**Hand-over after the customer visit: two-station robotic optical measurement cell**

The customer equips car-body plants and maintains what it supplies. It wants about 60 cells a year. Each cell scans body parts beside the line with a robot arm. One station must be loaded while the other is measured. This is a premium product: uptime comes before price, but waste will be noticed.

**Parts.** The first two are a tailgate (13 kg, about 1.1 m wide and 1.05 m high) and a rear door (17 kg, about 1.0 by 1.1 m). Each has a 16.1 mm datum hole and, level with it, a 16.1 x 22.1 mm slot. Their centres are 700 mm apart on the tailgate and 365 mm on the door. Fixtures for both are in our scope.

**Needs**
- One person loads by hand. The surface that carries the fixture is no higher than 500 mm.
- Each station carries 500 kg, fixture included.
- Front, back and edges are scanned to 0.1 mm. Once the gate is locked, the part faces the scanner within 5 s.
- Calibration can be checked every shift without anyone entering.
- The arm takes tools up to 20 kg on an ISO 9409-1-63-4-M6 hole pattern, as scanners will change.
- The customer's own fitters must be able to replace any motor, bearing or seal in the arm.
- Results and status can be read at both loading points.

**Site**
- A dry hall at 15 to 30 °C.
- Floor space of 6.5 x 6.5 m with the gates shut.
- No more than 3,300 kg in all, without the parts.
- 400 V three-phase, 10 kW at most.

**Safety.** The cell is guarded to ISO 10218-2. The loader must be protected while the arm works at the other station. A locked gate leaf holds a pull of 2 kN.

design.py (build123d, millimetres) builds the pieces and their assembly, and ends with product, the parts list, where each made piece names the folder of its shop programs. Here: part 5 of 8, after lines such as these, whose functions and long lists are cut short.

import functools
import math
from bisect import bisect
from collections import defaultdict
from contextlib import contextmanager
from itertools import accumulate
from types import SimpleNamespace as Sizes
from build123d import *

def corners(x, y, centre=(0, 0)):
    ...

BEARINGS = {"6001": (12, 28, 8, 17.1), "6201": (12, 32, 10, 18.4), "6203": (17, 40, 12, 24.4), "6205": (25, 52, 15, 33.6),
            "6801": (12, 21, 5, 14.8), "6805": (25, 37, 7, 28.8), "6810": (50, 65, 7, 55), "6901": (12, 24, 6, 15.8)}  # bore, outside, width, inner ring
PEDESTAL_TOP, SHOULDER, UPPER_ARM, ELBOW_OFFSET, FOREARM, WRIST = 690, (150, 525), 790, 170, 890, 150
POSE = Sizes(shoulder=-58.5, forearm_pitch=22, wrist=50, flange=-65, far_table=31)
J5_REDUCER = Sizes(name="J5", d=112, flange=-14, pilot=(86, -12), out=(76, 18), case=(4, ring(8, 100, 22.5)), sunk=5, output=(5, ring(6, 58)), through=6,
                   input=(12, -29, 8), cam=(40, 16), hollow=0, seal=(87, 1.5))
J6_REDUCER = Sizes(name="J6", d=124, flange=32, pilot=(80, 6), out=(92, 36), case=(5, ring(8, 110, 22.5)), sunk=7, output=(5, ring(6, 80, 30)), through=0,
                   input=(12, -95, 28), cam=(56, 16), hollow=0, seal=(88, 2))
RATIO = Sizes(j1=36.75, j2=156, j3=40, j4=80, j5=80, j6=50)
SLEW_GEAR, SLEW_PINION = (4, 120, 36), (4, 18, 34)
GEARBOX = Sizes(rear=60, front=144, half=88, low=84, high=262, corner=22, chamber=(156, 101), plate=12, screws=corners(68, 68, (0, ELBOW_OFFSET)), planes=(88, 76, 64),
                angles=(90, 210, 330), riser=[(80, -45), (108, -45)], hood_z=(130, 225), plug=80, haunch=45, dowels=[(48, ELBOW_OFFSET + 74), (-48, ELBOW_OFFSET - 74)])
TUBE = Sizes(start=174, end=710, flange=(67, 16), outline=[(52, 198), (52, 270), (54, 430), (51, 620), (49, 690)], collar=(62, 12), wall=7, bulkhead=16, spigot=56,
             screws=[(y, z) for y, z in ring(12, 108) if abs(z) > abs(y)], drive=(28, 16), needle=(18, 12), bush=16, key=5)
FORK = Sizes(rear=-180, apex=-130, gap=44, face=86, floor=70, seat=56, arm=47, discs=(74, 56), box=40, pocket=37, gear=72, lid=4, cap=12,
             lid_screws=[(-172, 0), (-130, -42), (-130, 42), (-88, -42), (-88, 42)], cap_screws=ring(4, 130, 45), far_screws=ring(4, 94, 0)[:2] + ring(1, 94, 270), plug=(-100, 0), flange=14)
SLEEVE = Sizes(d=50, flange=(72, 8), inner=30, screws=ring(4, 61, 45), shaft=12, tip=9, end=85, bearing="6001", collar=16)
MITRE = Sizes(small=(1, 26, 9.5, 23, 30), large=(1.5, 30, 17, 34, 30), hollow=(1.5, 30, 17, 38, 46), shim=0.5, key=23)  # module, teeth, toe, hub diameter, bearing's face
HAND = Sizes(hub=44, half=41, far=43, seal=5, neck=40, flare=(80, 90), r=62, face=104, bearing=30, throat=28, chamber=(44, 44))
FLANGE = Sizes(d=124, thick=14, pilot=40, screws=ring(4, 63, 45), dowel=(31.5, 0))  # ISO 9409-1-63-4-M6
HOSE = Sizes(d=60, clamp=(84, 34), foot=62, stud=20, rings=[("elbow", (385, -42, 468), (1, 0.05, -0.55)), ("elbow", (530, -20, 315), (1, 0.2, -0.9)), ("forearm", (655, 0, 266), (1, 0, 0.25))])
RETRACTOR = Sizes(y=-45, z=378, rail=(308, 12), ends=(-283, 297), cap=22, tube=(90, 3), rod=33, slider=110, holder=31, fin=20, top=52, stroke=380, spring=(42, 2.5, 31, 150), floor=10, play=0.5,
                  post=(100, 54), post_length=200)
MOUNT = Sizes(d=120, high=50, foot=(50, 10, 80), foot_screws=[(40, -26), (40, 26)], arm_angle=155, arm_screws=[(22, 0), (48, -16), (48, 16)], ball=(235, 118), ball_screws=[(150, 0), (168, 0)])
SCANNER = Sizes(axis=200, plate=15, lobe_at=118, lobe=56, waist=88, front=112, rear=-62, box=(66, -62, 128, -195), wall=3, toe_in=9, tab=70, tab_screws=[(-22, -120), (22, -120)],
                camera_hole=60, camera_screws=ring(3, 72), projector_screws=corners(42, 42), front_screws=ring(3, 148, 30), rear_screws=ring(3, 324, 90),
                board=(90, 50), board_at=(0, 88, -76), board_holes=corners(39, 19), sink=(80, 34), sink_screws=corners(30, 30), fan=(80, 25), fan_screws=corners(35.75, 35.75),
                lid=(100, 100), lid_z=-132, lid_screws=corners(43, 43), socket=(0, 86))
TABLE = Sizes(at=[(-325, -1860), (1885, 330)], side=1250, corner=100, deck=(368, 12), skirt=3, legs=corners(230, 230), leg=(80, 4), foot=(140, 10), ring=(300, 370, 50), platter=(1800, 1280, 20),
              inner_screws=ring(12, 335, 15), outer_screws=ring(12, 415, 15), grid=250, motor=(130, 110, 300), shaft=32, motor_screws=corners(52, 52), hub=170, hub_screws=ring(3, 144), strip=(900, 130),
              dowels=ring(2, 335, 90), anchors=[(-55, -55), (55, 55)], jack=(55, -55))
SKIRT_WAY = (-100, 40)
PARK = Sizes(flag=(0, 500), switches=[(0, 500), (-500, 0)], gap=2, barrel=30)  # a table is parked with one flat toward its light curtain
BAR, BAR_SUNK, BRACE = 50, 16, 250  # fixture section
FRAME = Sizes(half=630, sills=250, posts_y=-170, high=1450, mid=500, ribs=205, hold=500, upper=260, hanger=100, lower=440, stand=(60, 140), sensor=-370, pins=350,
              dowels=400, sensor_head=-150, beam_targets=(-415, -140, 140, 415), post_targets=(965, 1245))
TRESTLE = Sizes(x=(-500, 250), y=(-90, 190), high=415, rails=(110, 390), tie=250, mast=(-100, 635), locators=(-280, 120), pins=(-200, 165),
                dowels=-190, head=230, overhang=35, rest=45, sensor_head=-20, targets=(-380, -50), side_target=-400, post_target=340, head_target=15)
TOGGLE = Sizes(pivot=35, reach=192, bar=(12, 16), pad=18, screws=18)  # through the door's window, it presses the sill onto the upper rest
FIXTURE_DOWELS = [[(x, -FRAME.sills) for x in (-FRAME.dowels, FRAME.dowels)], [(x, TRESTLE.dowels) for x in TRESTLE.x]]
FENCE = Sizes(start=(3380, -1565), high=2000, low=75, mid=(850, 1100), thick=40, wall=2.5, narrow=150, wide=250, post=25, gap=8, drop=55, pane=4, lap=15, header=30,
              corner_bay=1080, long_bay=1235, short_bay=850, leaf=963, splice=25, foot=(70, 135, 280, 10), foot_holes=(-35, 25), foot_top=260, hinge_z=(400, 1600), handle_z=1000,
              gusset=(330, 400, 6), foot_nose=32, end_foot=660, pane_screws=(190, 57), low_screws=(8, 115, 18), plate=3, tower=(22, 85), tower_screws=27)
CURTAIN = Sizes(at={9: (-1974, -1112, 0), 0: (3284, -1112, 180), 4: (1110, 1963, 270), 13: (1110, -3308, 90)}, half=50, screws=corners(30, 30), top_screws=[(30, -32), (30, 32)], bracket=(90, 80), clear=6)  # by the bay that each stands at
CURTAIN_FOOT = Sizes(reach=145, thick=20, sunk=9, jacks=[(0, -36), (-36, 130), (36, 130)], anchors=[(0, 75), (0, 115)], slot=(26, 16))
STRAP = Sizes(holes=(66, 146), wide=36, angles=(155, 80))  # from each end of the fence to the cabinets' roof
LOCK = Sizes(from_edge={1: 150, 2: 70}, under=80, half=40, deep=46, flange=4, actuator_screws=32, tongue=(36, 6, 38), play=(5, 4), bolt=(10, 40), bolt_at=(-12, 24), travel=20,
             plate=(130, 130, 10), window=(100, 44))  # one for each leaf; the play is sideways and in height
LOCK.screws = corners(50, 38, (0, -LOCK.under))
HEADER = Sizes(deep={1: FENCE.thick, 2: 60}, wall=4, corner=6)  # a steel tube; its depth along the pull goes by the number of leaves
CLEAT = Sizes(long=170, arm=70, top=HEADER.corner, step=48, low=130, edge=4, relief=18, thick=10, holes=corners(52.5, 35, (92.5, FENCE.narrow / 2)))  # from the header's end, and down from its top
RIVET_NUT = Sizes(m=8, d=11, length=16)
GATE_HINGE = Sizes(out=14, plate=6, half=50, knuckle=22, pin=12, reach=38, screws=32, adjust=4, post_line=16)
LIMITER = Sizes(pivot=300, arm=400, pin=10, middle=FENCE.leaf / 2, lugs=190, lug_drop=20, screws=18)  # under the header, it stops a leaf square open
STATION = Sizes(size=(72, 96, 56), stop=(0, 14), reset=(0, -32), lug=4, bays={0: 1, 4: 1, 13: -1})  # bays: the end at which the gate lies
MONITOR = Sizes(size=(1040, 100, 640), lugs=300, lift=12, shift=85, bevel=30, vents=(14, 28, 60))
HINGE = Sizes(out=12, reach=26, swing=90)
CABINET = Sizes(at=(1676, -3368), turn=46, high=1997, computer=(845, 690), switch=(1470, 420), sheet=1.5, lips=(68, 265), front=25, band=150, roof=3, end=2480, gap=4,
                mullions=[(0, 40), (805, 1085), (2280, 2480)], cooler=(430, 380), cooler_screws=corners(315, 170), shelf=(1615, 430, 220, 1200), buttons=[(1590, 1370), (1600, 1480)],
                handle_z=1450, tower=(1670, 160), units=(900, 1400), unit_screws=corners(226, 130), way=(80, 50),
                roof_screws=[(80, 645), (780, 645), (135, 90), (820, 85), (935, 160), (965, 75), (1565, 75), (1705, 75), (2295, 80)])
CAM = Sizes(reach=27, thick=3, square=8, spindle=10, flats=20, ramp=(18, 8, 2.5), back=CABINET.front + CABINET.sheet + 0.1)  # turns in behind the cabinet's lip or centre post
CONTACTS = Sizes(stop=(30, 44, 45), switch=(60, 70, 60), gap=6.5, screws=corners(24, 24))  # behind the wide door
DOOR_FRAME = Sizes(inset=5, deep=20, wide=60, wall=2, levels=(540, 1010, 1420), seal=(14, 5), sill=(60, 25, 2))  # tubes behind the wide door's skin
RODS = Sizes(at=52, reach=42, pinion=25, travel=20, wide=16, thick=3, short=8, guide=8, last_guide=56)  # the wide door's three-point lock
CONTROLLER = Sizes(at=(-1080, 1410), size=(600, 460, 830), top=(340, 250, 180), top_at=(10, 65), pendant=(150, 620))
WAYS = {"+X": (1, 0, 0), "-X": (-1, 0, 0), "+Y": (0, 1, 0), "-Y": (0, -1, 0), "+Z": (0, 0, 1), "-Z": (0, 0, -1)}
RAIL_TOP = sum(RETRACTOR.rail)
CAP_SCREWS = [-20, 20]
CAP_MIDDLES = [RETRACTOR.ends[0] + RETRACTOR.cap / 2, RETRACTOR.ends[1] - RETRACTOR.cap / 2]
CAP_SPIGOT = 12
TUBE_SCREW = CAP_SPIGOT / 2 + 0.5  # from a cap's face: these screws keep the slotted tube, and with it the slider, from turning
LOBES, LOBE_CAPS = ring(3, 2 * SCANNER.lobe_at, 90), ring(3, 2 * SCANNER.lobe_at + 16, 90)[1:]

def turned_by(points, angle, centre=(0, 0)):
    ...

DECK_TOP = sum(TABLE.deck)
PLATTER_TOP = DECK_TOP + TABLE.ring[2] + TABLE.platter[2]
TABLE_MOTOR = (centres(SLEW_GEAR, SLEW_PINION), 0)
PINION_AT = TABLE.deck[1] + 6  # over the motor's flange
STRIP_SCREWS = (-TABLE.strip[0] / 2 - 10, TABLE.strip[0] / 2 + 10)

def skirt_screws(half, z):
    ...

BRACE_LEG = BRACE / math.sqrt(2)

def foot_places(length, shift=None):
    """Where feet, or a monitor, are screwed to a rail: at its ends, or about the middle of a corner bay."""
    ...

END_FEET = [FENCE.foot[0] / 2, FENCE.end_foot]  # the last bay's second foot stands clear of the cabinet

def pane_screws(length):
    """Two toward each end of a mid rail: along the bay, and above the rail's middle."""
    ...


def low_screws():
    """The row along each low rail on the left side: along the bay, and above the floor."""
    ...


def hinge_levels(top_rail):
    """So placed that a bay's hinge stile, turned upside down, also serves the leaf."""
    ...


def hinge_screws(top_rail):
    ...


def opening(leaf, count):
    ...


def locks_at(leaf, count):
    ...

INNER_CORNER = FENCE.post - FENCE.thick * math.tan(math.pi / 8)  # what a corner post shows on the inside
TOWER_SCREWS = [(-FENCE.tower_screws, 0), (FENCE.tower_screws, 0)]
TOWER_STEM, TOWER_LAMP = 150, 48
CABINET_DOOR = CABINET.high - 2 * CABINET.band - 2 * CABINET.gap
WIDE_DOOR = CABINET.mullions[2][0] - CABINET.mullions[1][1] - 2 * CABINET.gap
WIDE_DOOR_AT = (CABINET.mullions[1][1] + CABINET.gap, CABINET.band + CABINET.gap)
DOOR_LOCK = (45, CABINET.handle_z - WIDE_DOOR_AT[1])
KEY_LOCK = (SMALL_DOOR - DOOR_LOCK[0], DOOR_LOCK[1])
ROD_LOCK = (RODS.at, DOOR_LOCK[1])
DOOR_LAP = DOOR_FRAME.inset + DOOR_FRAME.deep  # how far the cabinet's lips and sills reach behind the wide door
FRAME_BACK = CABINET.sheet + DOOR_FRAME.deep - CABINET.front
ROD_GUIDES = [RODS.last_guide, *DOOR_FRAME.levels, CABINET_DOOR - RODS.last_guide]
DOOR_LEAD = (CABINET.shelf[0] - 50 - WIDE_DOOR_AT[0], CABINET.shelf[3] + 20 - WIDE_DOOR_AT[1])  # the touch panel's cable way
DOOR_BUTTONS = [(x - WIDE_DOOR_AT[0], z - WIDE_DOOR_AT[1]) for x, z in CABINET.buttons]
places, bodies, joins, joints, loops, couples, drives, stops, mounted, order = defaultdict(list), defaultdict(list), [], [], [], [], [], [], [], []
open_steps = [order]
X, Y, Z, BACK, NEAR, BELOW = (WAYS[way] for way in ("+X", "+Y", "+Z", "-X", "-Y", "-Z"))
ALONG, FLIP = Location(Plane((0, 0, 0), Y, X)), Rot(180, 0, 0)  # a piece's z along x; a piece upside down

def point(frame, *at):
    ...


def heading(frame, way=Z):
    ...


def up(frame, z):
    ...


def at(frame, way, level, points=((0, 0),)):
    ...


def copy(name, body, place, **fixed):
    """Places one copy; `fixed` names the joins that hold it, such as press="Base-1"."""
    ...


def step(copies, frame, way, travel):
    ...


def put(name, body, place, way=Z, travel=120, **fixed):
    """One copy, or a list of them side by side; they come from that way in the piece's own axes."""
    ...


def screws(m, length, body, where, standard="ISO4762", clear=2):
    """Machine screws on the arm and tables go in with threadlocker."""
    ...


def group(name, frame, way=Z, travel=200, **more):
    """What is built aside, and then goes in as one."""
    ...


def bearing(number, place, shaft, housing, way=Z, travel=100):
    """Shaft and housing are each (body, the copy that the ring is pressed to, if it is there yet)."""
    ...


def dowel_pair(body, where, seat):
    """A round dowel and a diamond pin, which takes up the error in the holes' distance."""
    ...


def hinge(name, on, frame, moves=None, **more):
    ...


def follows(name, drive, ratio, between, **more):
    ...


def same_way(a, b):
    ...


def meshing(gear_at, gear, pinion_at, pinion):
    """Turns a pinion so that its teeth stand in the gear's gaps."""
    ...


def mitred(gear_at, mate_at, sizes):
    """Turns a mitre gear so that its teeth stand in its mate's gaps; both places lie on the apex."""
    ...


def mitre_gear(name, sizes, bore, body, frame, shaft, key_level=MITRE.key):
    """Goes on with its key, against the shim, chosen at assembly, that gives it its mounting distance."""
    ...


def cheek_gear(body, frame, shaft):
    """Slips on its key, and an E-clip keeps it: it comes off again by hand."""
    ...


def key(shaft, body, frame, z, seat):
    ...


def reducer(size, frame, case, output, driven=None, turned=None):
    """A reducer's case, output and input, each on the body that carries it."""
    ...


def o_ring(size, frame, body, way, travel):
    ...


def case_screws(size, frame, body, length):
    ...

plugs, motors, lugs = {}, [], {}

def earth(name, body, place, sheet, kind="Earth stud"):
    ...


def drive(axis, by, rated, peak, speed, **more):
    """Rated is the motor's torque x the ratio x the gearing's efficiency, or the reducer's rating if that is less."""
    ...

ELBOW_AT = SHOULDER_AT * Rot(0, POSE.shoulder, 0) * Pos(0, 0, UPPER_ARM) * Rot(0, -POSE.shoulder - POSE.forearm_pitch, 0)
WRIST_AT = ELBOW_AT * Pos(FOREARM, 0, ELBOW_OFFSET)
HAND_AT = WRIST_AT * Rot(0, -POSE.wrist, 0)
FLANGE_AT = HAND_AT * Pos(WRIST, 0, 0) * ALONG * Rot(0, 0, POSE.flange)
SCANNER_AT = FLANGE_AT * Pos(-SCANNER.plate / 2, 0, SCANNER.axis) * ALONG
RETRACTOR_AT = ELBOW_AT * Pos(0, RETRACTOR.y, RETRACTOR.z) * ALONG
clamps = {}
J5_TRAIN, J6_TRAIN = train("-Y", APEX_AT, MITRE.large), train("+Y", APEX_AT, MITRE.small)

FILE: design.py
def gear_sleeve(body, frame, mitre, sizes):
    """A short shaft in two bearings with a mitre gear at its inner end."""
    width = BEARINGS[SLEEVE.bearing][2]
    seat = at(WRIST_AT, "+Y" if same_way(frame, at(WRIST_AT, "+Y", 0)[0]) > 0 else "-Y", 0, [((WRIST_AT.inverse() * frame).position.X, 0)])[0]
    with group(f"{body} sleeve", frame, Z, 90):
        housing = put("Gear sleeve", "forearm", seat)
        high, _ = bearing(SLEEVE.bearing, up(frame, FORK.floor - 2 - width), (body, []), ("forearm", housing), BELOW, 50)
        put("Bearing spacer", "forearm", up(frame, SLEEVE.inner + width), BELOW, 40)
        low, _ = bearing(SLEEVE.bearing, up(frame, SLEEVE.inner), (body, []), ("forearm", housing), BELOW, 20)
        shaft = put("Cross shaft", body, frame, Z, 70, press=[low, high])
        cone = mitre_gear(mitre, sizes, SLEEVE.shaft, body, frame, shaft)
    screws(4, 12, "forearm", at(seat, "+Z", FORK.floor - 4.2, SLEEVE.screws))
    hinge(body, "forearm", frame)
    return Sizes(cone=cone, housing=housing, wheel=cheek_gear(body, frame, shaft))


def idler(body, frame, fork):
    pin = put("Dowel 12x30", "forearm", up(frame, FORK.floor - 19), Z, 40, press=fork)
    put("Spacer ring", "forearm", up(frame, FORK.floor), Z, 20)
    with group(body, frame, Z, 20):
        wheel = put("Idler gear", body, up(frame, FORK.gear))
        step([copy("Bearing 6001 inner", "forearm", up(frame, FORK.gear + 1), press=pin), copy("Bearing 6001 outer", body, up(frame, FORK.gear + 1), press=wheel)], frame, Z, 15)
    hinge(body, "forearm", frame)
    return wheel


def wrist(hollow, small):
    j5, j6 = at(WRIST_AT, "+Y", -FORK.seat)[0], HAND_AT * Pos(HAND.face, 0, 0) * ALONG
    fork = put("Wrist fork", "forearm", WRIST_AT, X, 70)
    screws(6, 25, "forearm", at(WRIST_AT, "+X", FORK.rear + FORK.flange, TUBE.screws))
    with group("wrist body", HAND_AT, X, 150):
        hand = put("Wrist body", "wrist", HAND_AT)
        ring_in, _ = bearing("6810", at(HAND_AT, "+Y", SLEEVE.inner)[0], ("forearm", []), ("wrist", hand), Z, 20)
        put("J5 seal", "wrist", at(HAND_AT, "+Y", HAND.far - HAND.seal)[0], Z, 10, press=hand)
        with group("J6 drive", j6, Z, 120):
            spun = mitred(J6_TRAIN[0], HAND_AT * ALONG, MITRE.small)
            _, output, driven = reducer(J6_REDUCER, j6, "wrist", "flange", ("J6 input", up(spun, HAND.face)), turned=j6 * Rot(0, 0, POSE.flange))
            o_ring(J6_REDUCER, j6, "wrist", BELOW, 110)
            put("Bearing retainer", "wrist", up(j6, HAND.bearing + BEARINGS["6201"][2] - HAND.face), BELOW, 100)
            bearing("6201", up(j6, HAND.bearing - HAND.face), ("J6 input", driven), ("wrist", []), BELOW, 40)
            last = mitre_gear("Small mitre gear", MITRE.small, SLEEVE.shaft, "J6 input", spun, driven)
        case_screws(J6_REDUCER, j6, "wrist", 35)
        face = WRIST - HAND.face - J6_REDUCER.out[1]
        flange = put("Tool flange", "flange", up(FLANGE_AT, -face), Z, 20)
        screws(J6_REDUCER.output[0], 16, "flange", at(FLANGE_AT, "+Z", -5, J6_REDUCER.output[1]))
        put("Dowel 6x16", "flange", at(FLANGE_AT, "+Z", -8, [FLANGE.dowel]), Z, 20, press=flange)
    hinge("J5", "forearm", j5 * FLIP, "wrist", range=[-125 - POSE.wrist, 125 - POSE.wrist])  # all that an in-line wrist can do
    hinge("J6", "wrist", j6, "flange", range=[-450, 450])
    hinge("J6 input", "wrist", j6)
    follows("J6 input", "J6", -RATIO.j6, [driven, output], unit=True)
    with group("J5 drive", j5, BELOW, 80):
        _, output, driven = reducer(J5_REDUCER, j5, "forearm", "wrist", ("J5 input", up(J5_TRAIN[0], FORK.seat) * FLIP), at(HAND_AT, "+Y", -FORK.seat)[0])
        o_ring(J5_REDUCER, j5, "forearm", Z, 30)
    case_screws(J5_REDUCER, j5, "forearm", 20)
    screws(J5_REDUCER.output[0], 35, "wrist", at(HAND_AT, "-Y", 3 - HAND.half - 25, J5_REDUCER.output[1]))
    first = cheek_gear("J5 input", J5_TRAIN[0], driven)
    hinge("J5 input", "forearm", j5 * FLIP)
    follows("J5 input", "J5", -RATIO.j5, [driven, output], unit=True)
    axis = gear_sleeve("J6 axis", J6_TRAIN[0], "Small mitre gear", MITRE.small)
    joins.append([ring_in, axis.housing, "press"])
    follows("J6 axis", "J6 input", -1, [axis.cone, last])  # it also turns one to one with J5, which the controller makes up for
    for name, frames, mitre, wheel, driver, shaft, mate in (("J5", J5_TRAIN, ("Large mitre gear", MITRE.large), first, "J5 input", "J5 tube", hollow),
                                                            ("J6", J6_TRAIN, ("Small mitre gear", MITRE.small), axis.wheel, "J6 axis", "J6 shaft", small)):
        cross = gear_sleeve(f"{name} cross", frames[2], *mitre)
        between = idler(f"{name} idler", frames[1], fork)
        follows(f"{name} idler", driver, -1, [between, wheel])
        follows(f"{name} cross", f"{name} idler", -1, [cross.wheel, between])
        follows(shaft, f"{name} cross", 1, [mate, cross.cone])
    near, far = (at(WRIST_AT, way, sum(WAYS[way]) * FORK.face)[0] for way in ("-Y", "+Y"))
    put("Near cheek lid", "forearm", near, Z, 20)
    screws(4, 12, "forearm", at(near, "+Z", FORK.lid, FORK.lid_screws), "ISO7380")
    put("Wrist cap", "forearm", up(near, FORK.lid), Z, 20)
    screws(4, 20, "forearm", at(near, "+Z", FORK.lid + FORK.cap - 4.5, FORK.cap_screws))
    put("Far cheek lid", "forearm", far, Z, 20)
    screws(4, 12, "forearm", at(far, "+Z", FORK.lid, FORK.lid_screws + FORK.far_screws), "ISO7380")
    put("Oil plug", "forearm", at(far, "+Z", FORK.lid, [FORK.plug]), Z, 10)


def retractor():
    (start, end), top, room = RETRACTOR.ends, RETRACTOR.top + 1, RETRACTOR.ends[0] + RETRACTOR.cap + CAP_SPIGOT
    on_top = lambda x: ELBOW_AT * Pos(x, RETRACTOR.y, RETRACTOR.z + top)
    caps = [up(RETRACTOR_AT, start + RETRACTOR.cap), up(RETRACTOR_AT, end - RETRACTOR.cap) * Rot(0, 180, 0)]
    clamps.update(slider=on_top(room + RETRACTOR.holder), front=on_top(CAP_MIDDLES[1]), post=ELBOW_AT * Pos(*RETRACTOR.post, RAIL_TOP + RETRACTOR.post_length))
    put("Riser", "elbow", ELBOW_AT * Pos(sum(x for x, _ in GEARBOX.riser) / 2, RETRACTOR.y, GEARBOX.high))
    with group("retractor rail", ELBOW_AT, Z, 120):
        put("Retractor rail", "elbow", up(ELBOW_AT, RETRACTOR.rail[0]))
        put("Hose post", "elbow", ELBOW_AT * Pos(*RETRACTOR.post, RAIL_TOP))
        seat, = at(ELBOW_AT, "-Z", RETRACTOR.rail[0], [RETRACTOR.post])
        put("Washer", "elbow", seat, Z, 10)
        screws(10, 35, "elbow", [up(seat, 2)])
    screws(8, 70, "elbow", at(ELBOW_AT, "+Z", RAIL_TOP, GEARBOX.riser))
    put("Hose clamp", "elbow", clamps["post"], Z, 20)
    with group("retractor", ELBOW_AT, NEAR, 120):
        rear = put("Retractor cap", "elbow", caps[0])
        put("Retractor rod", "elbow", up(RETRACTOR_AT, room))
        screws(10, 35, "elbow", at(caps[0], "-Z", 10 - RETRACTOR.cap))
        slider = put("Retractor slider", "hose slider", up(RETRACTOR_AT, room), Z, 540)
        put("Retractor spring", "elbow", up(RETRACTOR_AT, room + RETRACTOR.floor), Z, 540)
        tube = put("Retractor tube", "elbow", up(caps[0], 0.2), Z, 540)
        put("Retractor cap", "elbow", caps[1], BELOW, 30)
        screws(10, 35, "elbow", at(caps[1], "-Z", 10 - RETRACTOR.cap))
        for cap, way in ((cap, way) for cap in caps for way in ("-X", "+X")):
            screws(4, 12, "elbow", at(cap, way, sum(WAYS[way]) * RETRACTOR.tube[0] / 2, [(0, TUBE_SCREW)]), "ISO7380")
        put("Hose clamp", "hose slider", clamps["slider"], Z, 20)
        put("Hose guide", "elbow", clamps["front"], Z, 20)
    screws(6, 25, "elbow", at(ELBOW_AT, "-Z", RETRACTOR.rail[0], [(x, RETRACTOR.y + v) for x in CAP_MIDDLES for v in CAP_SCREWS]))
    for body, place, way in HOSE.rings:
        put("Hose ring", body, ELBOW_AT * Location(Plane(place, z_dir=way)), Z, 30)
    joints.append({"name": "hose slider", "type": "slide", "on": "elbow", "moves": "hose slider", "at": point(RETRACTOR_AT, 0, 0, room), "axis": heading(RETRACTOR_AT), "range": [0, RETRACTOR.stroke]})
    stops.extend({"joint": "hose slider", "at": value, "between": [slider, other]} for value, other in ((0, rear), (RETRACTOR.stroke, tube)))
    return [{"copy": "Retractor spring-1", "from": ["hose slider", point(RETRACTOR_AT, 0, 0, room + RETRACTOR.floor)], "to": ["elbow", point(caps[1], 0, 0, CAP_SPIGOT)]}]


def panel_device(name, body, place, sheet):
    device = put(name, body, place, Z, 30)
    put("Lock nut", body, up(place, -sheet - 5), BELOW, 12)
    return device


def scanner():
    tool, (_, wall, length), (_, _, high, back), (x, y, z) = "flange", MOUNT.foot, SCANNER.box, SCANNER.board_at
    arm, holes = up(FLANGE_AT, MOUNT.high) * Rot(0, 0, MOUNT.arm_angle), [(x + u, y + v) for u, v in SCANNER.board_holes]
    clamps["ball"] = arm * Pos(MOUNT.ball[0], 0, 0)
    put("Scanner mount", tool, FLANGE_AT, Z, 30)
    screws(6, 25, tool, at(FLANGE_AT, "+Z", 16, FLANGE.screws))
    put("Scanner foot", tool, FLANGE_AT * Pos(SCANNER.plate / 2, length / 2, MOUNT.high) * Rot(90, 0, 0), Y, 30)
    screws(8, 25, tool, at(FLANGE_AT, "+Z", MOUNT.high + wall, MOUNT.foot_screws))
    with group("hose holder", arm, Z, 100):
        put("Hose bracket", tool, arm)
        put("Hose ball joint", tool, clamps["ball"], X, 60)
        screws(6, 25, tool, at(arm, "+Z", 8, MOUNT.ball_screws))
    screws(6, 25, tool, at(arm, "+Z", 8, MOUNT.arm_screws))
    with group("scanner", SCANNER_AT, Y, 120):
        put("Scanner frame", tool, SCANNER_AT)
        for k, lobe in enumerate(LOBES):
            seat = SCANNER_AT * Pos(*lobe, SCANNER.plate) * Rot(0, 0, 90 + 120 * k)
            put("Camera", tool, seat, Z, 70)
            screws(4, 20, tool, at(seat, "+Z", 6, SCANNER.camera_screws))
        put("Projector", tool, SCANNER_AT, BELOW, 120)
        screws(4, 20, tool, at(SCANNER_AT, "-Z", -6, SCANNER.projector_screws))
        put("Heat sink", tool, SCANNER_AT * Pos(0, -SCANNER.sink[0] / 2, -100) * Rot(-90, 0, 0), Y, 20)
        screws(4, 20, tool, at(SCANNER_AT, "-Z", -106, SCANNER.sink_screws))
        put("Standoff", tool, at(SCANNER_AT, "-Z", 0, holes), Z, 10)
        put("Scanner board", tool, at(SCANNER_AT, "-Z", z, [(x, y)])[0], Z, 70)
        screws(3, 10, tool, at(SCANNER_AT, "-Z", z - 1.6, holes))
        put("Front shell", tool, SCANNER_AT, Z, 120)
        screws(4, 20, tool, at(SCANNER_AT, "+Z", SCANNER.plate + 6, SCANNER.front_screws))
        with group("rear shell", SCANNER_AT, BELOW, 160):
            put("Rear shell", tool, SCANNER_AT)
            put("Fan", tool, up(SCANNER_AT, back + SCANNER.wall), Z, 200)
            screws(4, 12, tool, at(SCANNER_AT, "-Z", back, SCANNER.fan_screws), "ISO7380")
            panel_device("Scanner socket", tool, at(SCANNER_AT, "-Z", back, [SCANNER.socket])[0], SCANNER.wall)
            lid = at(SCANNER_AT, "+Y", high, [(0, SCANNER.lid_z)])[0]
            put("Scanner lid", tool, lid, Z, 20)
            screws(2.9, 9.5, tool, at(lid, "+Z", 3, SCANNER.lid_screws), "TAPPING")
        screws(4, 20, tool, at(SCANNER_AT, "-Z", -6, SCANNER.rear_screws))
        put("Lobe cap", tool, at(SCANNER_AT, "-Z", SCANNER.rear, LOBE_CAPS), Z, 150)
        screws(2.9, 9.5, tool, at(SCANNER_AT, "-Z", SCANNER.rear - 3, LOBE_CAPS), "TAPPING")
    screws(6, 25, tool, at(SCANNER_AT, "-Z", 0, SCANNER.tab_screws))


# ---------------------------------------------------------------- tables and fixtures
TABLES_AT = [Pos(*centre, 0) for centre in TABLE.at]


def lying(frame, start, along, across):
    """A bar from that start, with its z along one way and its x across."""
    return frame * Location(Plane(start, across, along))


def facing(frame, start, way):
    return frame * Location(Plane(start, z_dir=way))


def rotary_table(k, turn):
    name, base, t = f"table {k + 1}", TABLES_AT[k], TABLE.platter[2]
    ring_at, top, motor = up(base, DECK_TOP), up(base, PLATTER_TOP) * Rot(0, 0, turn), base * Pos(*TABLE_MOTOR, TABLE.deck[0])
    outer_at = ring_at * Rot(0, 0, turn)
    shaft_at, pinion = meshing(outer_at, SLEW_GEAR, motor, SLEW_PINION), f"{name} pinion"
    with group(name, base, Z, 700):
        deck = put("Table deck", "frame", up(base, TABLE.deck[0]))
        for x, y in TABLE.legs:
            leg = put("Table leg", "frame", base * Pos(x, y, TABLE.foot[1]), BELOW, 40, weld=deck)
            mounted.append(put("Table foot", "frame", base * Pos(x, y, 0), BELOW, 20, weld=leg))
            put("Levelling screw", "frame", base * Pos(x, y, 25) * Pos(*TABLE.jack), Z, 30)
        dowel_pair("frame", at(base, "+Z", TABLE.deck[0], TABLE.dowels), deck)
        put("Park switch", "frame", at(base, "+Z", DECK_TOP, [PARK.switches[k]]), Z, 35)
        earth(name, "frame", at(base, "-Z", TABLE.deck[0], [(TABLE_MOTOR[0] + 160, 0)])[0] * Rot(0, 0, 180), deck)
        by = step([copy("Table motor", "frame", motor), copy("Table motor shaft", pinion, shaft_at)], motor, BELOW, 440)
        screws(8, 25, "frame", at(motor, "-Z", -12, TABLE.motor_screws))
        key(TABLE.shaft, pinion, shaft_at, PINION_AT + SLEW_PINION[2] / 2, by[1])
        wheel = put("Table pinion", pinion, up(shaft_at, PINION_AT), Z, 50)
        put("End washer", pinion, up(shaft_at, PINION_AT + SLEW_PINION[2]), Z, 10)
        screws(8, 20, pinion, [up(shaft_at, PINION_AT + SLEW_PINION[2] + 3)], "ISO7380")
        with group(f"{name} platter", base, Z, 60):
            platter = put("Platter", name, up(top, -t))
            dowel_pair(name, at(top, "+Z", -15, FIXTURE_DOWELS[k]), platter)
            put("Park flag", name, at(top, "-Z", -t, [PARK.flag]), Z, 20)
            _, outer = step([copy("Slewing ring inner", "frame", ring_at), copy("Slewing ring outer", name, outer_at)], base, BELOW, 20)
            screws(10, 50, name, at(outer_at, "-Z", 17, TABLE.outer_screws))
            put("Hub cover", name, top, Z, 20)
            screws(5, 12, name, at(top, "+Z", 4, TABLE.hub_screws), "ISO7380")
            put("Sensor socket", name, up(top, 4), Z, 10)
        screws(10, 35, "frame", at(base, "-Z", TABLE.deck[0], TABLE.inner_screws))
        for half in (base, base * Rot(0, 0, 180)):  # a half comes off, to reach the motor
            strip = at(half, "-Y", -TABLE.side / 2, [(0, TABLE.strip[1])])[0]
            with group(f"{name} skirt {len(places['Table skirt']) % 2 + 1}", half, NEAR, 650):
                put("Table skirt", "frame", up(half, TABLE.foot[1]))
                put("Duct grommet", "frame", at(half, "-X", TABLE.skirt - TABLE.side / 2, [SKIRT_WAY]), Z, 8)
                put("Light strip", "frame", strip, Z, 20)
                screws(4, 12, "frame", at(strip, "+Z", 3, [(x, 0) for x in STRIP_SCREWS]), "ISO7380")
            for place in skirt_screws(TABLE.side / 2, DECK_TOP - TABLE.deck[1] / 2):
                screws(4, 12, "frame", [half * place], "ISO7380")
    hinge(name, "frame", ring_at, range=[-180, 180])
    hinge(pinion, "frame", motor)
    follows(pinion, name, -SLEW_GEAR[1] / SLEW_PINION[1], [wheel, outer])
    drive(name, by, 500, 1200, 60)
    return name, top


def brace(body, frame, corner, a, b):
    """Across the corner between two faces that run from it along a and b."""
    corner, a, b = Vector(corner), Vector(a), Vector(b)
    put("Brace", body, lying(frame, corner + a * BRACE_LEG, b - a, a + b), Y, 70)
    for along, through in ((a, b), (b, a)):
        screws(10, 70, body, [facing(frame, corner + along * BRACE_LEG - through * BAR, -through)])


def locators(body, frame, points, length, tip="Pot magnet"):
    """Posts that stand toward -y from these places on the fixture's bars."""
    put(f"Locator {length}", body, [facing(frame, p, NEAR) for p in points], Z, 20)
    screws(10, 70, body, [facing(frame, Vector(p) + Vector(0, BAR, 0), Y) for p in points])
    return put(tip, body, [up(facing(frame, p, NEAR), length) for p in points], Z, 20)


def targets(body, frame, bar, y, points, spin=0, ways=("-Y", "+Y")):
    """On the front and the back of a bar whose middle lies at y."""
    for way in ways:
        put("Target plate", body, [place * Rot(0, 0, spin) for place in at(frame, way, y + sum(WAYS[way]) * BAR / 2, points)], Z, 10, glue=bar)


def hub_plug(body, top):
    """A fixture's lead is unplugged here before the fixture is lifted off."""
    plugs[body] = up(top, 4) * Rot(0, 0, 180)
    open_steps[-1].append({"put": [copy("Signal plug", body, plugs[body])], "path": [heading(top, move) for move in ((0, 0, 45), (0, -500, 0))]})


def toggle_clamp(body, place):
    name = "door clamp"
    base, arm = step([copy("Clamp base", body, place), copy("Clamp arm", name, place)], place, Z, 100)
    pad, = put("Clamp pad", name, at(place, "-Z", TOGGLE.reach, [(0, -TRESTLE.rest - BAR / 2)]), Z, 16)
    hinge(name, body, at(place, "-X", 0, [(0, TOGGLE.pivot)])[0], range=[0, 90], holds_by=[arm, base])
    stops.append({"joint": name, "at": 90, "between": [arm, base]})
    return pad


def tailgate_frame(body, top):
    half, y, h, high = FRAME.half, FRAME.posts_y, BAR / 2, FRAME.high
    with group("tailgate frame", top, Z, 100):
        put("Frame sill", body, lying(top, (-half - h, -FRAME.sills, h), X, Y))
        ribs = (-half, -FRAME.ribs, FRAME.ribs, half)
        put("Frame rib", body, [lying(top, (x, h - FRAME.sills, h), Y, BACK) for x in ribs], Z, 30)
        put("Frame sill", body, lying(top, (-half - h, FRAME.sills, h), X, Y), X, 30)
        for way in ("-Y", "+Y"):
            screws(10, 70, body, at(top, way, sum(WAYS[way]) * (FRAME.sills + h), [(x, h) for x in ribs]))
        posts = put("Frame post", body, [top * Pos(x, y, BAR) for x in (-half, half)], Z, 30)
        screws(10, 55, body, at(top, "-Z", BAR_SUNK, [(x, y) for x in (-half, half)]))
        for x, way in ((-half, BACK), (half, X)):
            put("Brace", body, lying(top, (x, y + h + BRACE_LEG, BAR), (0, -1, 1), (0, 1, 1)), X, 70)
        screws(10, 55, body, at(top, "-Z", BAR_SUNK, [(x, y + h + BRACE_LEG) for x in (-half, half)]))
        screws(10, 70, body, at(top, "-Y", y - h, [(x, BAR + BRACE_LEG) for x in (-half, half)]))
        put("Mid beam", body, lying(top, (h - half, y, FRAME.mid), X, Y), X, 80)
        beam = put("Top beam", body, lying(top, (h - half, y, high - h), X, Y), X, 80)
        for way in ("-X", "+X"):
            sign = sum(WAYS[way])
            screws(10, 70, body, at(top, way, sign * (half + h), [(y, FRAME.mid), (y, high - h)]))
            brace(body, top, (sign * (half - h), y, high - BAR), (-sign, 0, 0), BELOW)
        put("Eye bolt", body, at(top, "+Z", high, [(-half, y), (half, y)]), Z, 20)
        put("Hanger", body, [top * Pos(x, y, high - BAR - FRAME.hanger) * Rot(0, 0, 90) for x in (-FRAME.upper, FRAME.upper)], BELOW, 30)
        screws(10, 70, body, at(top, "+Z", high, [(-FRAME.upper, y), (FRAME.upper, y)]))
        put("Part sensor", body, top * Pos(FRAME.sensor, y, high), Z, 20)
        screws(10, 70, body, at(top, "-Z", high - BAR, [(FRAME.sensor, y)]))
        magnets = locators(body, top, [(x, y - h, high - BAR - FRAME.hanger / 2) for x in (-FRAME.upper, FRAME.upper)], FRAME.stand[0])
        magnets = magnets + locators(body, top, [(x, y - h, FRAME.mid) for x in (-FRAME.lower, FRAME.lower)], FRAME.stand[1])
        locators(body, top, [(x, y - h, FRAME.mid) for x in (-FRAME.pins, FRAME.pins)], FRAME.stand[1], "Locating pin")
        locators(body, top, [(FRAME.sensor_head, y - h, FRAME.mid)], FRAME.stand[1], "Sensor head")
        targets(body, top, beam, y, [(x, high - h) for x in FRAME.beam_targets])
        for post, x in zip(posts, (-half, half)):
            targets(body, top, post, y, [(x, z) for z in FRAME.post_targets], 90)
    screws(10, 70, body, at(top, "+Z", BAR, corners(FRAME.hold, FRAME.sills)))
    hub_plug(body, top)
    put("Tailgate", body, top, NEAR, 200, magnet=magnets)


def door_trestle(body, top):
    (left, right), (near, far), h, (mast, tall) = TRESTLE.x, TRESTLE.y, BAR / 2, TRESTLE.mast
    posts, beam = [(x, y) for x in TRESTLE.x for y in TRESTLE.y], TRESTLE.rails[1]
    with group("door trestle", top, Z, 100):
        legs = put("Trestle post", body, [top * Pos(x, y, BAR) for x, y in posts])
        put("Trestle foot", body, [lying(top, (x, -TABLE.grid - h, h), Y, BACK) for x in TRESTLE.x], NEAR, 30)
        screws(10, 55, body, at(top, "-Z", BAR_SUNK, posts))
        for x, way in ((left, X), (right, BACK)):
            put("Trestle tie", body, lying(top, (x, near + h, TRESTLE.tie), Y, BACK), way, 70)
        for y, way in ((near - h, "-Y"), (far + h, "+Y")):
            screws(10, 70, body, at(top, way, y, [(x, TRESTLE.tie) for x in TRESTLE.x]))
        for y, way, face in ((near, BACK, "-Y"), (far, X, "+Y")):
            low, high = put("Trestle rail", body, [lying(top, (left + h, y, z), X, Y) for z in TRESTLE.rails], way, 70)
            targets(body, top, low, y, [(x, TRESTLE.rails[0]) for x in TRESTLE.targets], ways=[face])
            targets(body, top, high, y, [(TRESTLE.side_target, beam)], ways=[face])
            for x, sign in ((left + h, 1), (right - h, -1)):
                brace(body, top, (x, y, beam - h), (sign, 0, 0), BELOW)
        for x, way in ((left - h, "-X"), (right + h, "+X")):
            screws(10, 70, body, at(top, way, x, [(y, z) for y in TRESTLE.y for z in TRESTLE.rails]))
        put("Mast", body, top * Pos(mast, near, beam + h), Z, 30)
        screws(10, 70, body, at(top, "-Z", beam - h, [(mast, near)]))
        locators(body, top, [(x, near - h, beam) for x in TRESTLE.locators] + [(mast, near - h, beam + h + tall - TRESTLE.rest)], FRAME.stand[1])
        locators(body, top, [(x, near - h, beam) for x in TRESTLE.pins], FRAME.stand[1], "Locating pin")
        locators(body, top, [(TRESTLE.sensor_head, near - h, beam)], FRAME.stand[1], "Sensor head")
        put("Part sensor", body, top * Pos(mast, far, beam + h), Z, 20)
        screws(10, 70, body, at(top, "-Z", beam - h, [(mast, far)]))
        head = put("Mast head", body, lying(top, (mast - TRESTLE.overhang, near, beam + tall + BAR), X, Y), Y, 20)
        screws(10, 70, body, at(top, "+Z", beam + tall + BAR + h, [(mast, near)]))
        targets(body, top, head, near, [(TRESTLE.head_target, beam + tall + BAR)])  # the front one is seen through the window
        for leg, (x, y) in zip(legs, posts):
            targets(body, top, leg, y, [(x, TRESTLE.post_target)], 90, ["-Y" if y == near else "+Y"])
    screws(10, 70, body, at(top, "+Z", BAR, [(x, y) for x in TRESTLE.x for y in (-TABLE.grid, TABLE.grid)]))
    hub_plug(body, top)
    door = put("Car door", "car door", top, NEAR, 200)
    clamp = at(top, "-Y", near - h, [(mast, beam + tall + BAR)])[0]
    with group("door clamp", clamp, Z, 230):
        pad = toggle_clamp(body, clamp)
    screws(6, 16, body, at(clamp, "+Z", 6, [(-TOGGLE.screws, 0), (TOGGLE.screws, 0)]))
    joints.append({"name": "car door", "type": "slide", "on": body, "moves": "car door", "at": point(top, TRESTLE.pins[0], near, beam), "axis": heading(top, NEAR), "range": [0, 200],
                   "comes_out": True, "after": {"door clamp": 90}, "holds_by": [pad, door]})


# ---------------------------------------------------------------- fence: in each bay's frame x runs along it and +y is inside
panes = []


def panel(body, frame, length, low_rail, top_rail, high, pane, station=0, hinged=(None, None), reverse=False):
    """Rails and stiles are TIG-welded and powder-coated; the pane goes on when all welding is done. station: the end that is drilled for a button box; hinged: the stiles that are drilled for hinges;
    reverse: the top rail lies end for end."""
    t, low = FENCE.thick, FENCE.low + FENCE.narrow
    rail = lambda x, z, way=X: lying(frame, (x, t / 2, z), way, Y)
    bottom = put(low_rail, body, rail(0, low - FENCE.narrow / 2))
    upright, way = (Pos(0, t / 2, low), Z) if body == "frame" else (Pos(0, t / 2, FENCE.high - high) * Rot(0, 180, 0), BELOW)
    stiles = [put(name or ("Stile" if high == FENCE.narrow else "Short stile"), body, frame * Pos(x, 0, 0) * upright, way, 30, weld=bottom) for name, x in zip(hinged, (t / 2, length - t / 2))]
    place = rail(length - t, sum(FENCE.mid) / 2, BACK) if station < 0 else rail(t, sum(FENCE.mid) / 2)
    middle = put("Station rail" if station else f"Mid rail {length}", body, place, X, 60, weld=stiles)
    place, way = (rail(length, FENCE.high - high / 2, BACK), NEAR) if reverse else (rail(0, FENCE.high - high / 2), Y)
    top = put(top_rail, body, place, way, 30, weld=stiles)
    panes.append(Sizes(name=pane, body=body, frame=frame, length=length, bars=[bottom, middle, top, *stiles], station=station, loading=high > FENCE.narrow, corner="Corner" in low_rail, low_row=low_screws() * (low_rail == "Side rail")))
    return Sizes(stiles=stiles, rails=[bottom, middle, top])


def station(name, place):
    put(name, "frame", place, Z, 20)
    screws(6.3, 22, "frame", at(place, "+Z", STATION.lug, [(0, -FENCE.pane_screws[1]), (0, FENCE.pane_screws[1])]), "TAPPING", clear=60)
    put("Stop button", "frame", at(place, "+Z", STATION.size[2], [STATION.stop]), Z, 20)


def glaze(pane):
    """The pane goes on 2 mm foam tape, which lets it expand, and is screwed to the mid rail. Beside a gate come the stop stations."""
    face, z, holes = FENCE.thick + FENCE.pane, sum(FENCE.mid) / 2, pane_screws(pane.length)
    way_in = [(0, 20, 0)] + [(520 * pane.station, 0, 0)] * abs(pane.station) + [(0, 180, 0)] * (not pane.corner)
    sheet = copy(pane.name, pane.body, pane.frame * Pos(0, face, 0) * Rot(90, 0, 0), glue=pane.bars)  # the tape is left out
    open_steps[-1].append({"put": [sheet], "path": [heading(pane.frame, move) for move in way_in]})
    if pane.station:
        x = holes[-(pane.station > 0)][0]
        station("Gate station", at(pane.frame, "-Y", 0, [(x, z)])[0])
        if pane.loading:
            station("Stop station", at(pane.frame, "+Y", face, [(x, z)])[0] * Rot(0, 0, 180))
            holes = [hole for hole in holes if hole[0] != x]
    screws(6.3, 22, pane.body, at(pane.frame, "+Y", face, [(x, z + v) for x, v in holes] + pane.low_row), "TAPPING")


def hang(name, frame, post, leaf, hand, stop, latch):
    """Weld-on hinges at the frame's origin; the leaf lies toward +x (hand 1) or -x (hand -1), and opens once its latch is drawn."""
    for z in FENCE.hinge_z:
        place = frame * Pos(0, -HINGE.out, z) * Rot(0, 90 - 90 * hand, 0)
        pin, _ = step([copy("Steel hinge pin half", "frame", place, weld=post), copy("Steel hinge eye half", name, place, weld=leaf)], place, NEAR, 40)
    hinge(name, "frame", place * FLIP, range=[0, HINGE.swing], holds_by=latch.catch, after={latch.joint: latch.drawn})
    stops.extend([{"joint": name, "at": 0, "between": stop}, {"joint": name, "at": HINGE.swing, "between": [leaf, pin]}])

def fence():
    short, long, corner = FENCE.short_bay, FENCE.long_bay, FENCE.corner_bay
    run = [("bay", short, "Tower rail"), ("gate", FENCE.leaf, 2), ("corner", corner, 0), ("bay", short, None), ("bay", short, None), ("gate", long, 1), ("bay", short, None),
           ("corner", corner, 0), ("bay", long, None), ("bay", long, None), ("bay", long, None), ("corner", long, MONITOR.shift), ("gate", FENCE.leaf, 2), ("bay", short, "Tower rail")]
    here, built, splices, turn = Pos(*FENCE.start, 0) * Rot(0, 0, 90), [], [], lambda f: f * Pos(FENCE.post, 0, 0) * Rot(0, 0, 45) * Pos(FENCE.post, 0, 0)
    columns, last = {k: Pos(x, y, 0) * Rot(0, 0, spin) for k, (x, y, spin) in CURTAIN.at.items()}, len(run) - 1
    cleat_rails = {2: f"Monitor rail {corner}", 4: "Cleat rail", 6: "Cleat rail", 11: f"Monitor rail {long}"}
    low_rails = {8: "Side rail", 9: "Side rail", 10: "Side rail", last: "End rail"}
    hinge_stiles, hinge_posts = {0: (None, "Gate stile"), 4: (None, "Door stile"), last: ("Gate stile", None)}, {2: ("Right gate post", None), 11: (None, "Front gate post")}
    for k, (kind, length, more) in enumerate(run):
        if kind == "gate":
            built.append(Sizes(frame=here, length=opening(length, more)))
        else:
            posts = [here * Pos(FENCE.post, 0, 0), turn(here) * Pos(length + FENCE.post, 0, 0)] if kind == "corner" else []
            here = turn(here) if posts else here
            with group(f"bay {k + 1}", here, *{0: (X, 300), last: (NEAR, 300)}.get(k, (Z, FENCE.high + 100))):
                rail, shift = (f"Corner rail {length}", more) if posts else (f"Rail {length}", None)
                top, high = (more, FENCE.wide) if more == "Tower rail" else (rail, FENCE.narrow)
                pane = "End pane" if k == last else "Corner pane" if shift else f"Pane {length}" + " short" * (high > FENCE.narrow)
                feet = END_FEET if k == last else foot_places(length, shift)
                made = panel("frame", here, length, low_rails.get(k, rail), cleat_rails.get(k, top), high, pane, STATION.bays.get(k, 0), hinge_stiles.get(k, (None, None)), k == 6)
                ends = [put(name or "Corner post", "frame", up(p, FENCE.low), way, 40, weld=stile)
                        for name, p, way, stile in zip(hinge_posts.get(k, (None, None)), posts, ((-1, -1, 0), X), made.stiles)] or made.stiles
                if k in columns:
                    put("Curtain bracket", "frame", up(columns[k], FENCE.high), Z, 20, weld=made.rails[2])
                soles = put("Fence foot", "frame", [lying(here, (x - FENCE.foot[0] / 2 + 1, FENCE.thick, 0), X, Y) for x in feet], X, 30)
                stiles = [] if posts else [FENCE.thick / 2] if k == last else [FENCE.thick / 2, length - FENCE.thick / 2]
                holes = [(x, FENCE.low + FENCE.narrow / 2 + z) for x in feet for z in FENCE.foot_holes] + [(x, FENCE.foot_top) for x in stiles]
                screws(6.3, 22, "frame", at(here, "+Y", FENCE.thick + FENCE.foot[3], holes), "TAPPING")
                mounted.extend(soles)
                if not k:
                    earth("fence", "frame", at(here, "+Y", FENCE.thick + FENCE.foot[3], [(feet[0], 60)])[0], soles[0])
            built.append(Sizes(frame=here, length=length, ends=ends, top=made.rails[2], corner=bool(posts)))
            splices += [("Corner splice", p, k + n) for n, p in enumerate(posts)]
        if k and kind != "corner" and run[k - 1][0] != "corner":
            splices.append(("Tower bracket" if k in (1, last) else "Splice", here, k))
        here = here * Pos(built[-1].length, 0, 0)
        here = turn(here) if kind == "corner" else here
    for k, (kind, leaf, count) in enumerate(run):
        if kind == "gate":
            gate({1: "right", 5: "service", 12: "front"}[k], built[k].frame, leaf, count, built[k - 1], built[k + 1])
    for k, (name, frame, following) in enumerate(splices):
        top, bent = up(frame, FENCE.high + FENCE.plate), name == "Corner splice"
        put(name, "frame", *((up(frame, FENCE.high), Z) if k else (top * Rot(0, 180, 0), BELOW)), 20)  # the first tower's bracket lies turned over
        reach = FENCE.splice + FENCE.post * bent
        for hole, (kind, _, _) in zip(at(top, "+Z", 0, [(-reach, FENCE.thick / 2), *turned_by([(reach, FENCE.thick / 2)], 45 * bent)]), run[following - 1:]):
            m, length, standard = (6, 12, "ISO7380") if kind == "gate" else (6.3, 22, "TAPPING")
            screws(m, length, "frame", [hole], standard)
        if name == "Tower bracket":
            tower(top * Pos(FENCE.tower[0] * (1 if k else -1), FENCE.tower[1], 0), ["Green", "Amber", "Red", "White"])
    for strap in straps(built):
        put("Fence strap", "frame", strap, Z, 20)
        screws(6.3, 22, "frame", at(strap, "+Z", FENCE.plate), "TAPPING")
        screws(6, 12, "frame", at(strap, "+Z", FENCE.plate, [(x, 0) for x in STRAP.holes]), "ISO7380")
    foot = built[1].frame * Pos(built[1].length + 1, FENCE.thick, 0) * Rot(0, 0, 90)
    sole = put("Stay sole", "frame", foot * Rot(180, 0, 0) * Pos(0, 0, -FENCE.gusset[2]), X, 60)
    put("Stay", "frame", foot * Rot(90, 0, 0), X, 400, weld=[sole, built[2].ends[0]])
    mounted.append(sole)
    for pane in panes:
        glaze(pane)
    for bay, shift in ((built[2], 0), (built[11], MONITOR.shift)):
        put("Monitor", "frame", bay.frame * Pos(bay.length / 2 + shift, 0, FENCE.high), Z, 150)
        screws(6.3, 22, "frame", at(bay.frame, "+Y", FENCE.thick + 5, [(x, FENCE.high - FENCE.narrow / 2 + z) for x in foot_places(bay.length, shift) for z in FENCE.foot_holes]), "TAPPING", clear=300)
    for k, column in enumerate(columns.values()):
        with group(f"light curtain {k + 1}", column, X, 150):
            mounted.append(put("Curtain foot", "frame", column))
            put("Levelling screw", "frame", at(column, "+Z", 25, CURTAIN_FOOT.jacks), Z, 30)
            put("Light curtain", "frame", column, Z, 20)
            screws(8, 25, "frame", at(column, "-Z", CURTAIN_FOOT.sunk, CURTAIN.screws))
        put("Shoulder screw", "frame", at(column, "+Z", FENCE.high - CURTAIN.clear, CURTAIN.top_screws), Z, 25)
    return built


def straps(built):
    """Where the fence's two ends are tied to the cabinets' roof."""
    ends = ((built[0], FENCE.splice), (built[-1], built[-1].length - FENCE.splice))
    return [bay.frame * Pos(x, FENCE.thick / 2, FENCE.high) * Rot(0, 0, angle) for (bay, x), angle in zip(ends, STRAP.angles)]


def rivet_nuts(body, where, wall):
    put("Rivet nut", body, where, Z, RIVET_NUT.length + 2, crimp=wall)
    return where


def into_nuts(body, nuts, thick):
    """Screws with threadlocker, through a plate of that thickness."""
    length, standard = (20, "ISO7380") if thick < CLEAT.thick else (25, "ISO4762")
    screws(RIVET_NUT.m, length, body, [up(nut, thick) for nut in nuts], standard)


def guard_lock(door, seat):
    """A spring drops its bolt, and its solenoid draws it."""
    (low, z), name, place = LOCK.bolt_at, f"{door} bolt", up(seat, LOCK.plate[2])
    bolt_at = at(place, "+Y", low - LOCK.under, [(0, z)])[0]
    lock, bolt = step([copy("Guard lock", "frame", place), copy("Lock bolt", name, bolt_at)], place, Z, 20)
    screws(6, 16, "frame", at(place, "+Z", 6, LOCK.screws))
    joints.append({"name": name, "type": "slide", "on": "frame", "moves": name, "at": point(bolt_at), "axis": heading(bolt_at), "range": [0, LOCK.travel], "holds_by": [bolt, lock]})
    stops.extend({"joint": name, "at": value, "between": [bolt, lock]} for value in (0, LOCK.travel))
    return Sizes(joint=name, bolt=bolt, tongue_at=seat * Pos(0, -LOCK.under, 0))


def header(name, frame, leaf, count, sides, doors):
    """A steel weldment of tube, cleats and lock plates, bolted to the bays on both sides."""
    wide, t, top = opening(leaf, count), FENCE.thick, FENCE.high - FENCE.header / 2
    nuts = [rivet_nuts("frame", at(bay.frame, "+Y", t, [(bay.length - x if hand > 0 else x, FENCE.high - down) for x, down in CLEAT.holes]), bay.top) for bay, hand in sides]
    seats = [seat * Rot(0, 0, 180) for seat in at(frame, "+Y", t, [(x, top) for x in locks_at(leaf, count)])]
    with group(f"{name} header", frame, Z, 150):
        tube = put("Gate header" if count > 1 else "Door header", "frame", lying(frame, (0, t - HEADER.deep[count] / 2, top), X, Y))
        for bay, hand in sides:
            end = wide * (hand < 0)
            if bay.corner:
                put(f"{name.title()} corner cleat", "frame", frame * Pos(end - hand * INNER_CORNER, t, FENCE.high - CLEAT.low), Y, 30, weld=tube)
            else:
                put("Header cleat", "frame", lying(frame, (end, t + CLEAT.thick * (hand > 0), FENCE.high), (0, -hand, 0), (hand, 0, 0)), (0, 0, -hand), 30, weld=tube)
        plates = put("Lock plate", "frame", seats, Z, 30, weld=tube)
        latches = [guard_lock(door, seat) for door, seat in zip(doors, seats)]
    for four in nuts:
        into_nuts("frame", four, CLEAT.thick)
    return plates, latches


def gate_hinges(door, axis, hand, post, line, stile, top_rail):
    """The leaf lies toward +x (hand 1) or -x of the axis's frame; line is how far the post's screws stand from its edge."""
    nuts = [rivet_nuts(body, at(axis, "-Y", 0, [(way * (FENCE.gap / 2 + x), z) for z in hinge_screws(top_rail)]), wall)
            for body, way, x, wall in (("frame", -hand, line, post), (door, hand, FENCE.thick / 2, stile))]
    for z in hinge_levels(top_rail):
        place = axis * Pos(0, -GATE_HINGE.out, z) * Rot(0, 90 - 90 * hand, 0)
        step([copy("Hinge pin half", "frame", place), copy("Hinge eye half", door, place)], place, NEAR, 40)
    for body, four in zip(("frame", door), nuts):
        into_nuts(body, four, GATE_HINGE.plate)
    return place * FLIP


def limiter(door, axis, hand, rail):
    name, y = f"{door} limiter", FENCE.thick / 2
    pivot, middle = (axis * Pos(hand * x, y, FENCE.high - FENCE.header) for x in (LIMITER.pivot, FENCE.gap / 2 + LIMITER.middle))
    arm_at = pivot * Rot(0, 0, 90 - 90 * hand)
    nuts = rivet_nuts(door, at(middle, "+Y", y, [(x, FENCE.header - FENCE.drop - LIMITER.lug_drop) for x in (-LIMITER.lugs, LIMITER.lugs)]), rail)
    _, arm, track = step([copy("Limiter bracket", "frame", pivot), copy("Limiter arm", name, arm_at), copy("Limiter track", door, middle)], axis, Y, 60)
    into_nuts(door, nuts, 5)
    screws(6, 12, "frame", at(pivot, "+Y", y + 4, [(x, FENCE.header / 2) for x in (-LIMITER.screws, LIMITER.screws)]), "ISO7380")
    hinge(name, "frame", pivot)
    loops.append({"between": [door, name], "type": "slot", "at": point(arm_at, LIMITER.arm, 0, -18), "axis": heading(pivot), "along": heading(arm_at, X)})
    stops.append({"joint": door, "at": HINGE.swing, "between": [track, arm]})


def gate(name, frame, leaf, count, before, after):
    wide, doors, sides = opening(leaf, count), [f"{name} door" + f" {k + 1}" * (count > 1) for k in range(count)], ((before, 1), (after, -1))
    rail, high, pane, stile = ("Leaf rail", FENCE.wide, f"Pane {leaf} short", "Gate stile") if count > 1 else ("Door rail", FENCE.narrow, "Door pane", "Door stile")
    plates, latches = header(name, frame, leaf, count, sides, doors)
    for k, (body, plate, latch, (bay, hand)) in enumerate(zip(doors, plates, latches, sides)):
        place, axis = frame * Pos(FENCE.gap + k * (leaf + FENCE.gap), 0, -FENCE.drop), frame * Pos(wide * k + hand * FENCE.gap / 2, 0, 0)
        with group(body, frame, NEAR, 100, aside={latch.bolt: [0, 0, LOCK.travel]}):
            made = panel(body, place, leaf, f"Rail {leaf}", rail, high, pane, hinged=(stile, None)[::hand])
            put("Door handle", body, place * Pos(leaf - 12 if hand > 0 else 12, 0, FENCE.handle_z) * Rot(90, 0, 0), Z, 20, weld=made.stiles[hand > 0])
            nuts = rivet_nuts(body, at(latch.tongue_at, "+Z", 0, [(-LOCK.actuator_screws, 0), (LOCK.actuator_screws, 0)]), made.rails[2])
            tongue = put("Lock actuator", body, latch.tongue_at, Z, 20)
            into_nuts(body, nuts, LOCK.flange)
        pin = gate_hinges(body, axis, hand, bay.ends[hand > 0], GATE_HINGE.post_line if bay.corner else FENCE.thick / 2, made.stiles[hand < 0], high)
        hinge(body, "frame", pin, range=[0, HINGE.swing], holds_by=[latch.bolt, tongue], after={latch.joint: LOCK.travel})
        stops.append({"joint": body, "at": 0, "between": [made.rails[2], plate]})
        limiter(body, axis, hand, made.rails[2])


def tower(frame, colours):
    lamps = [copy(f"{colour} lamp", "frame", up(frame, TOWER_STEM + k * TOWER_LAMP)) for k, colour in enumerate(colours)]
    step([copy("Tower stem", "frame", frame), *lamps, copy("Tower top", "frame", up(frame, TOWER_STEM + len(colours) * TOWER_LAMP))], frame, Z, 20)
    screws(6, 12, "frame", at(frame, "+Z", 5, TOWER_SCREWS), "ISO7380")


# ---------------------------------------------------------------- cabinets, ducts and the calibration stand
CABINET_AT = Pos(*CABINET.at, 0) * Rot(0, 0, CABINET.turn)
CONTROLLER_AT = Pos(*CONTROLLER.at, 0)
SUPPLY_AT = CONTROLLER_AT * Pos(*CONTROLLER.top_at, CONTROLLER.size[2])
PENDANT_AT = at(CONTROLLER_AT, "+Y", CONTROLLER.size[1] / 2, [CONTROLLER.pendant])[0] * Rot(0, 0, 180)


def cam_lock(door, place, names=("Door lock", "Lock handle")):
    """Its cam points toward -x, and a quarter turn draws it. The cam goes on when the door hangs."""
    name = f"{door} lock"
    housing, spindle = step([copy(names[0], door, place), copy(names[1], name, place)], place, Z, 35)
    put("Lock nut", door, up(place, -CABINET.sheet - 5), BELOW, 28)
    hinge(name, door, place, range=[0, 90], holds_by=[spindle, housing])
    stops.extend({"joint": name, "at": value, "between": [spindle, housing]} for value in (0, 90))
    return Sizes(joint=name, drawn=90, cam_at=up(place, -CAM.back - CAM.thick))


def door_frame(body, place, skin):
    """Stitch-welded behind the wide door's skin; gives its two uprights."""
    f, y = DOOR_FRAME, FRAME_BACK - DOOR_FRAME.deep / 2
    x, z = f.inset + f.deep / 2, f.inset + f.wide / 2
    uprights = put("Door upright", body, [place * Pos(u, y, f.inset) for u in (x, WIDE_DOOR - x)], Y, 40, weld=skin)
    put("Door stiffener", body, [lying(place, (DOOR_LAP, y, level), X, Y) for level in (z, *f.levels, CABINET_DOOR - z)], X, 40, weld=[skin, *uprights])
    return uprights


def lock_rods(door, place, latch):
    """The handle's quarter turn also draws a rod from behind each sill."""
    rods = [(f"{door} {name.lower()}", name, latch.cam_at * Rot(0, 0, spin)) for name, spin in (("Lower rod", 180), ("Upper rod", 0))]
    bars = [put(name, body, frame, BELOW, 30) for body, name, frame in rods]
    guides = put("Shoulder screw", door, at(place, "+Y", FRAME_BACK, [(RODS.at, z) for z in ROD_GUIDES]), Z, 60)
    for (body, _, frame), bar, guide in zip(rods, bars, (guides[0], guides[-1])):
        joints.append({"name": body, "type": "slide", "on": door, "moves": body, "at": point(frame), "axis": heading(frame, NEAR), "range": [0, RODS.travel]})
        stops.extend({"joint": body, "at": value, "between": [bar, guide]} for value in (0, RODS.travel))
        follows(body, latch.joint, RODS.travel / latch.drawn, [bar, latch.catch[0]], unit=True)


def cabinet_door(body, name, start, across, post, hand, keeper):
    frame, t, face, (x, wide, deep, z) = CABINET_AT, CABINET.sheet, -CABINET.front, CABINET.shelf
    place = frame * Pos(start, 0, WIDE_DOOR_AT[1])
    with group(body, frame, NEAR, 80):
        door = put(name, body, place)
        if name == "Wide door":
            uprights = door_frame(body, place, door)
            shelf = put("Shelf", body, frame * Pos(x - wide / 2, face, z) * ALONG, BACK, 30, weld=door)
            put("Touch panel", body, frame * Pos(x - 50, face - deep / 2, z), Z, 30, glue=shelf)  # on hook-and-loop pads
            put("Mouse", body, frame * Pos(x + 165, face - deep / 2, z), Z, 40, rests=shelf)
            put("Door grommet", body, at(place, "-Y", face + t, [DOOR_LEAD]), Z, 20)
            earth("door", body, at(place, "+Y", face + t, [(WIDE_DOOR - 200, 300)])[0], door)
            stop, switch = at(place, "-Y", face, DOOR_BUTTONS)
            panel_device("Stop button", body, stop, t)
            put("Main switch", body, switch, Z, 30)
            for contacts, spot in (("Contact block", stop), ("Isolator", switch)):
                put(contacts, body, up(spot, -CONTACTS.gap) * FLIP, Z, 12)
            screws(4, 20, body, at(switch, "+Z", 10, CONTACTS.screws))
            put("Door seal", body, place, Y, 120, glue=uprights)
        if hand < 0:
            latch = cam_lock(body, at(place, "-Y", face, [ROD_LOCK if name == "Wide door" else DOOR_LOCK])[0])
        else:
            latch = cam_lock(body, at(place, "-Y", face, [KEY_LOCK])[0] * Rot(0, 0, 180), ("Key lock", "Key lock insert"))
    latch.catch = [put("Rod cam" if name == "Wide door" else "Lock cam", latch.joint, latch.cam_at, BELOW, 20), keeper]
    screws(6, 12, latch.joint, [latch.cam_at * FLIP], "ISO7380")
    hang(body, frame * Pos(start - CABINET.gap / 2 if hand > 0 else start + across + CABINET.gap / 2, face, 0), post, door, hand, [door, keeper], latch)
    if name == "Wide door":
        lock_rods(body, place, latch)
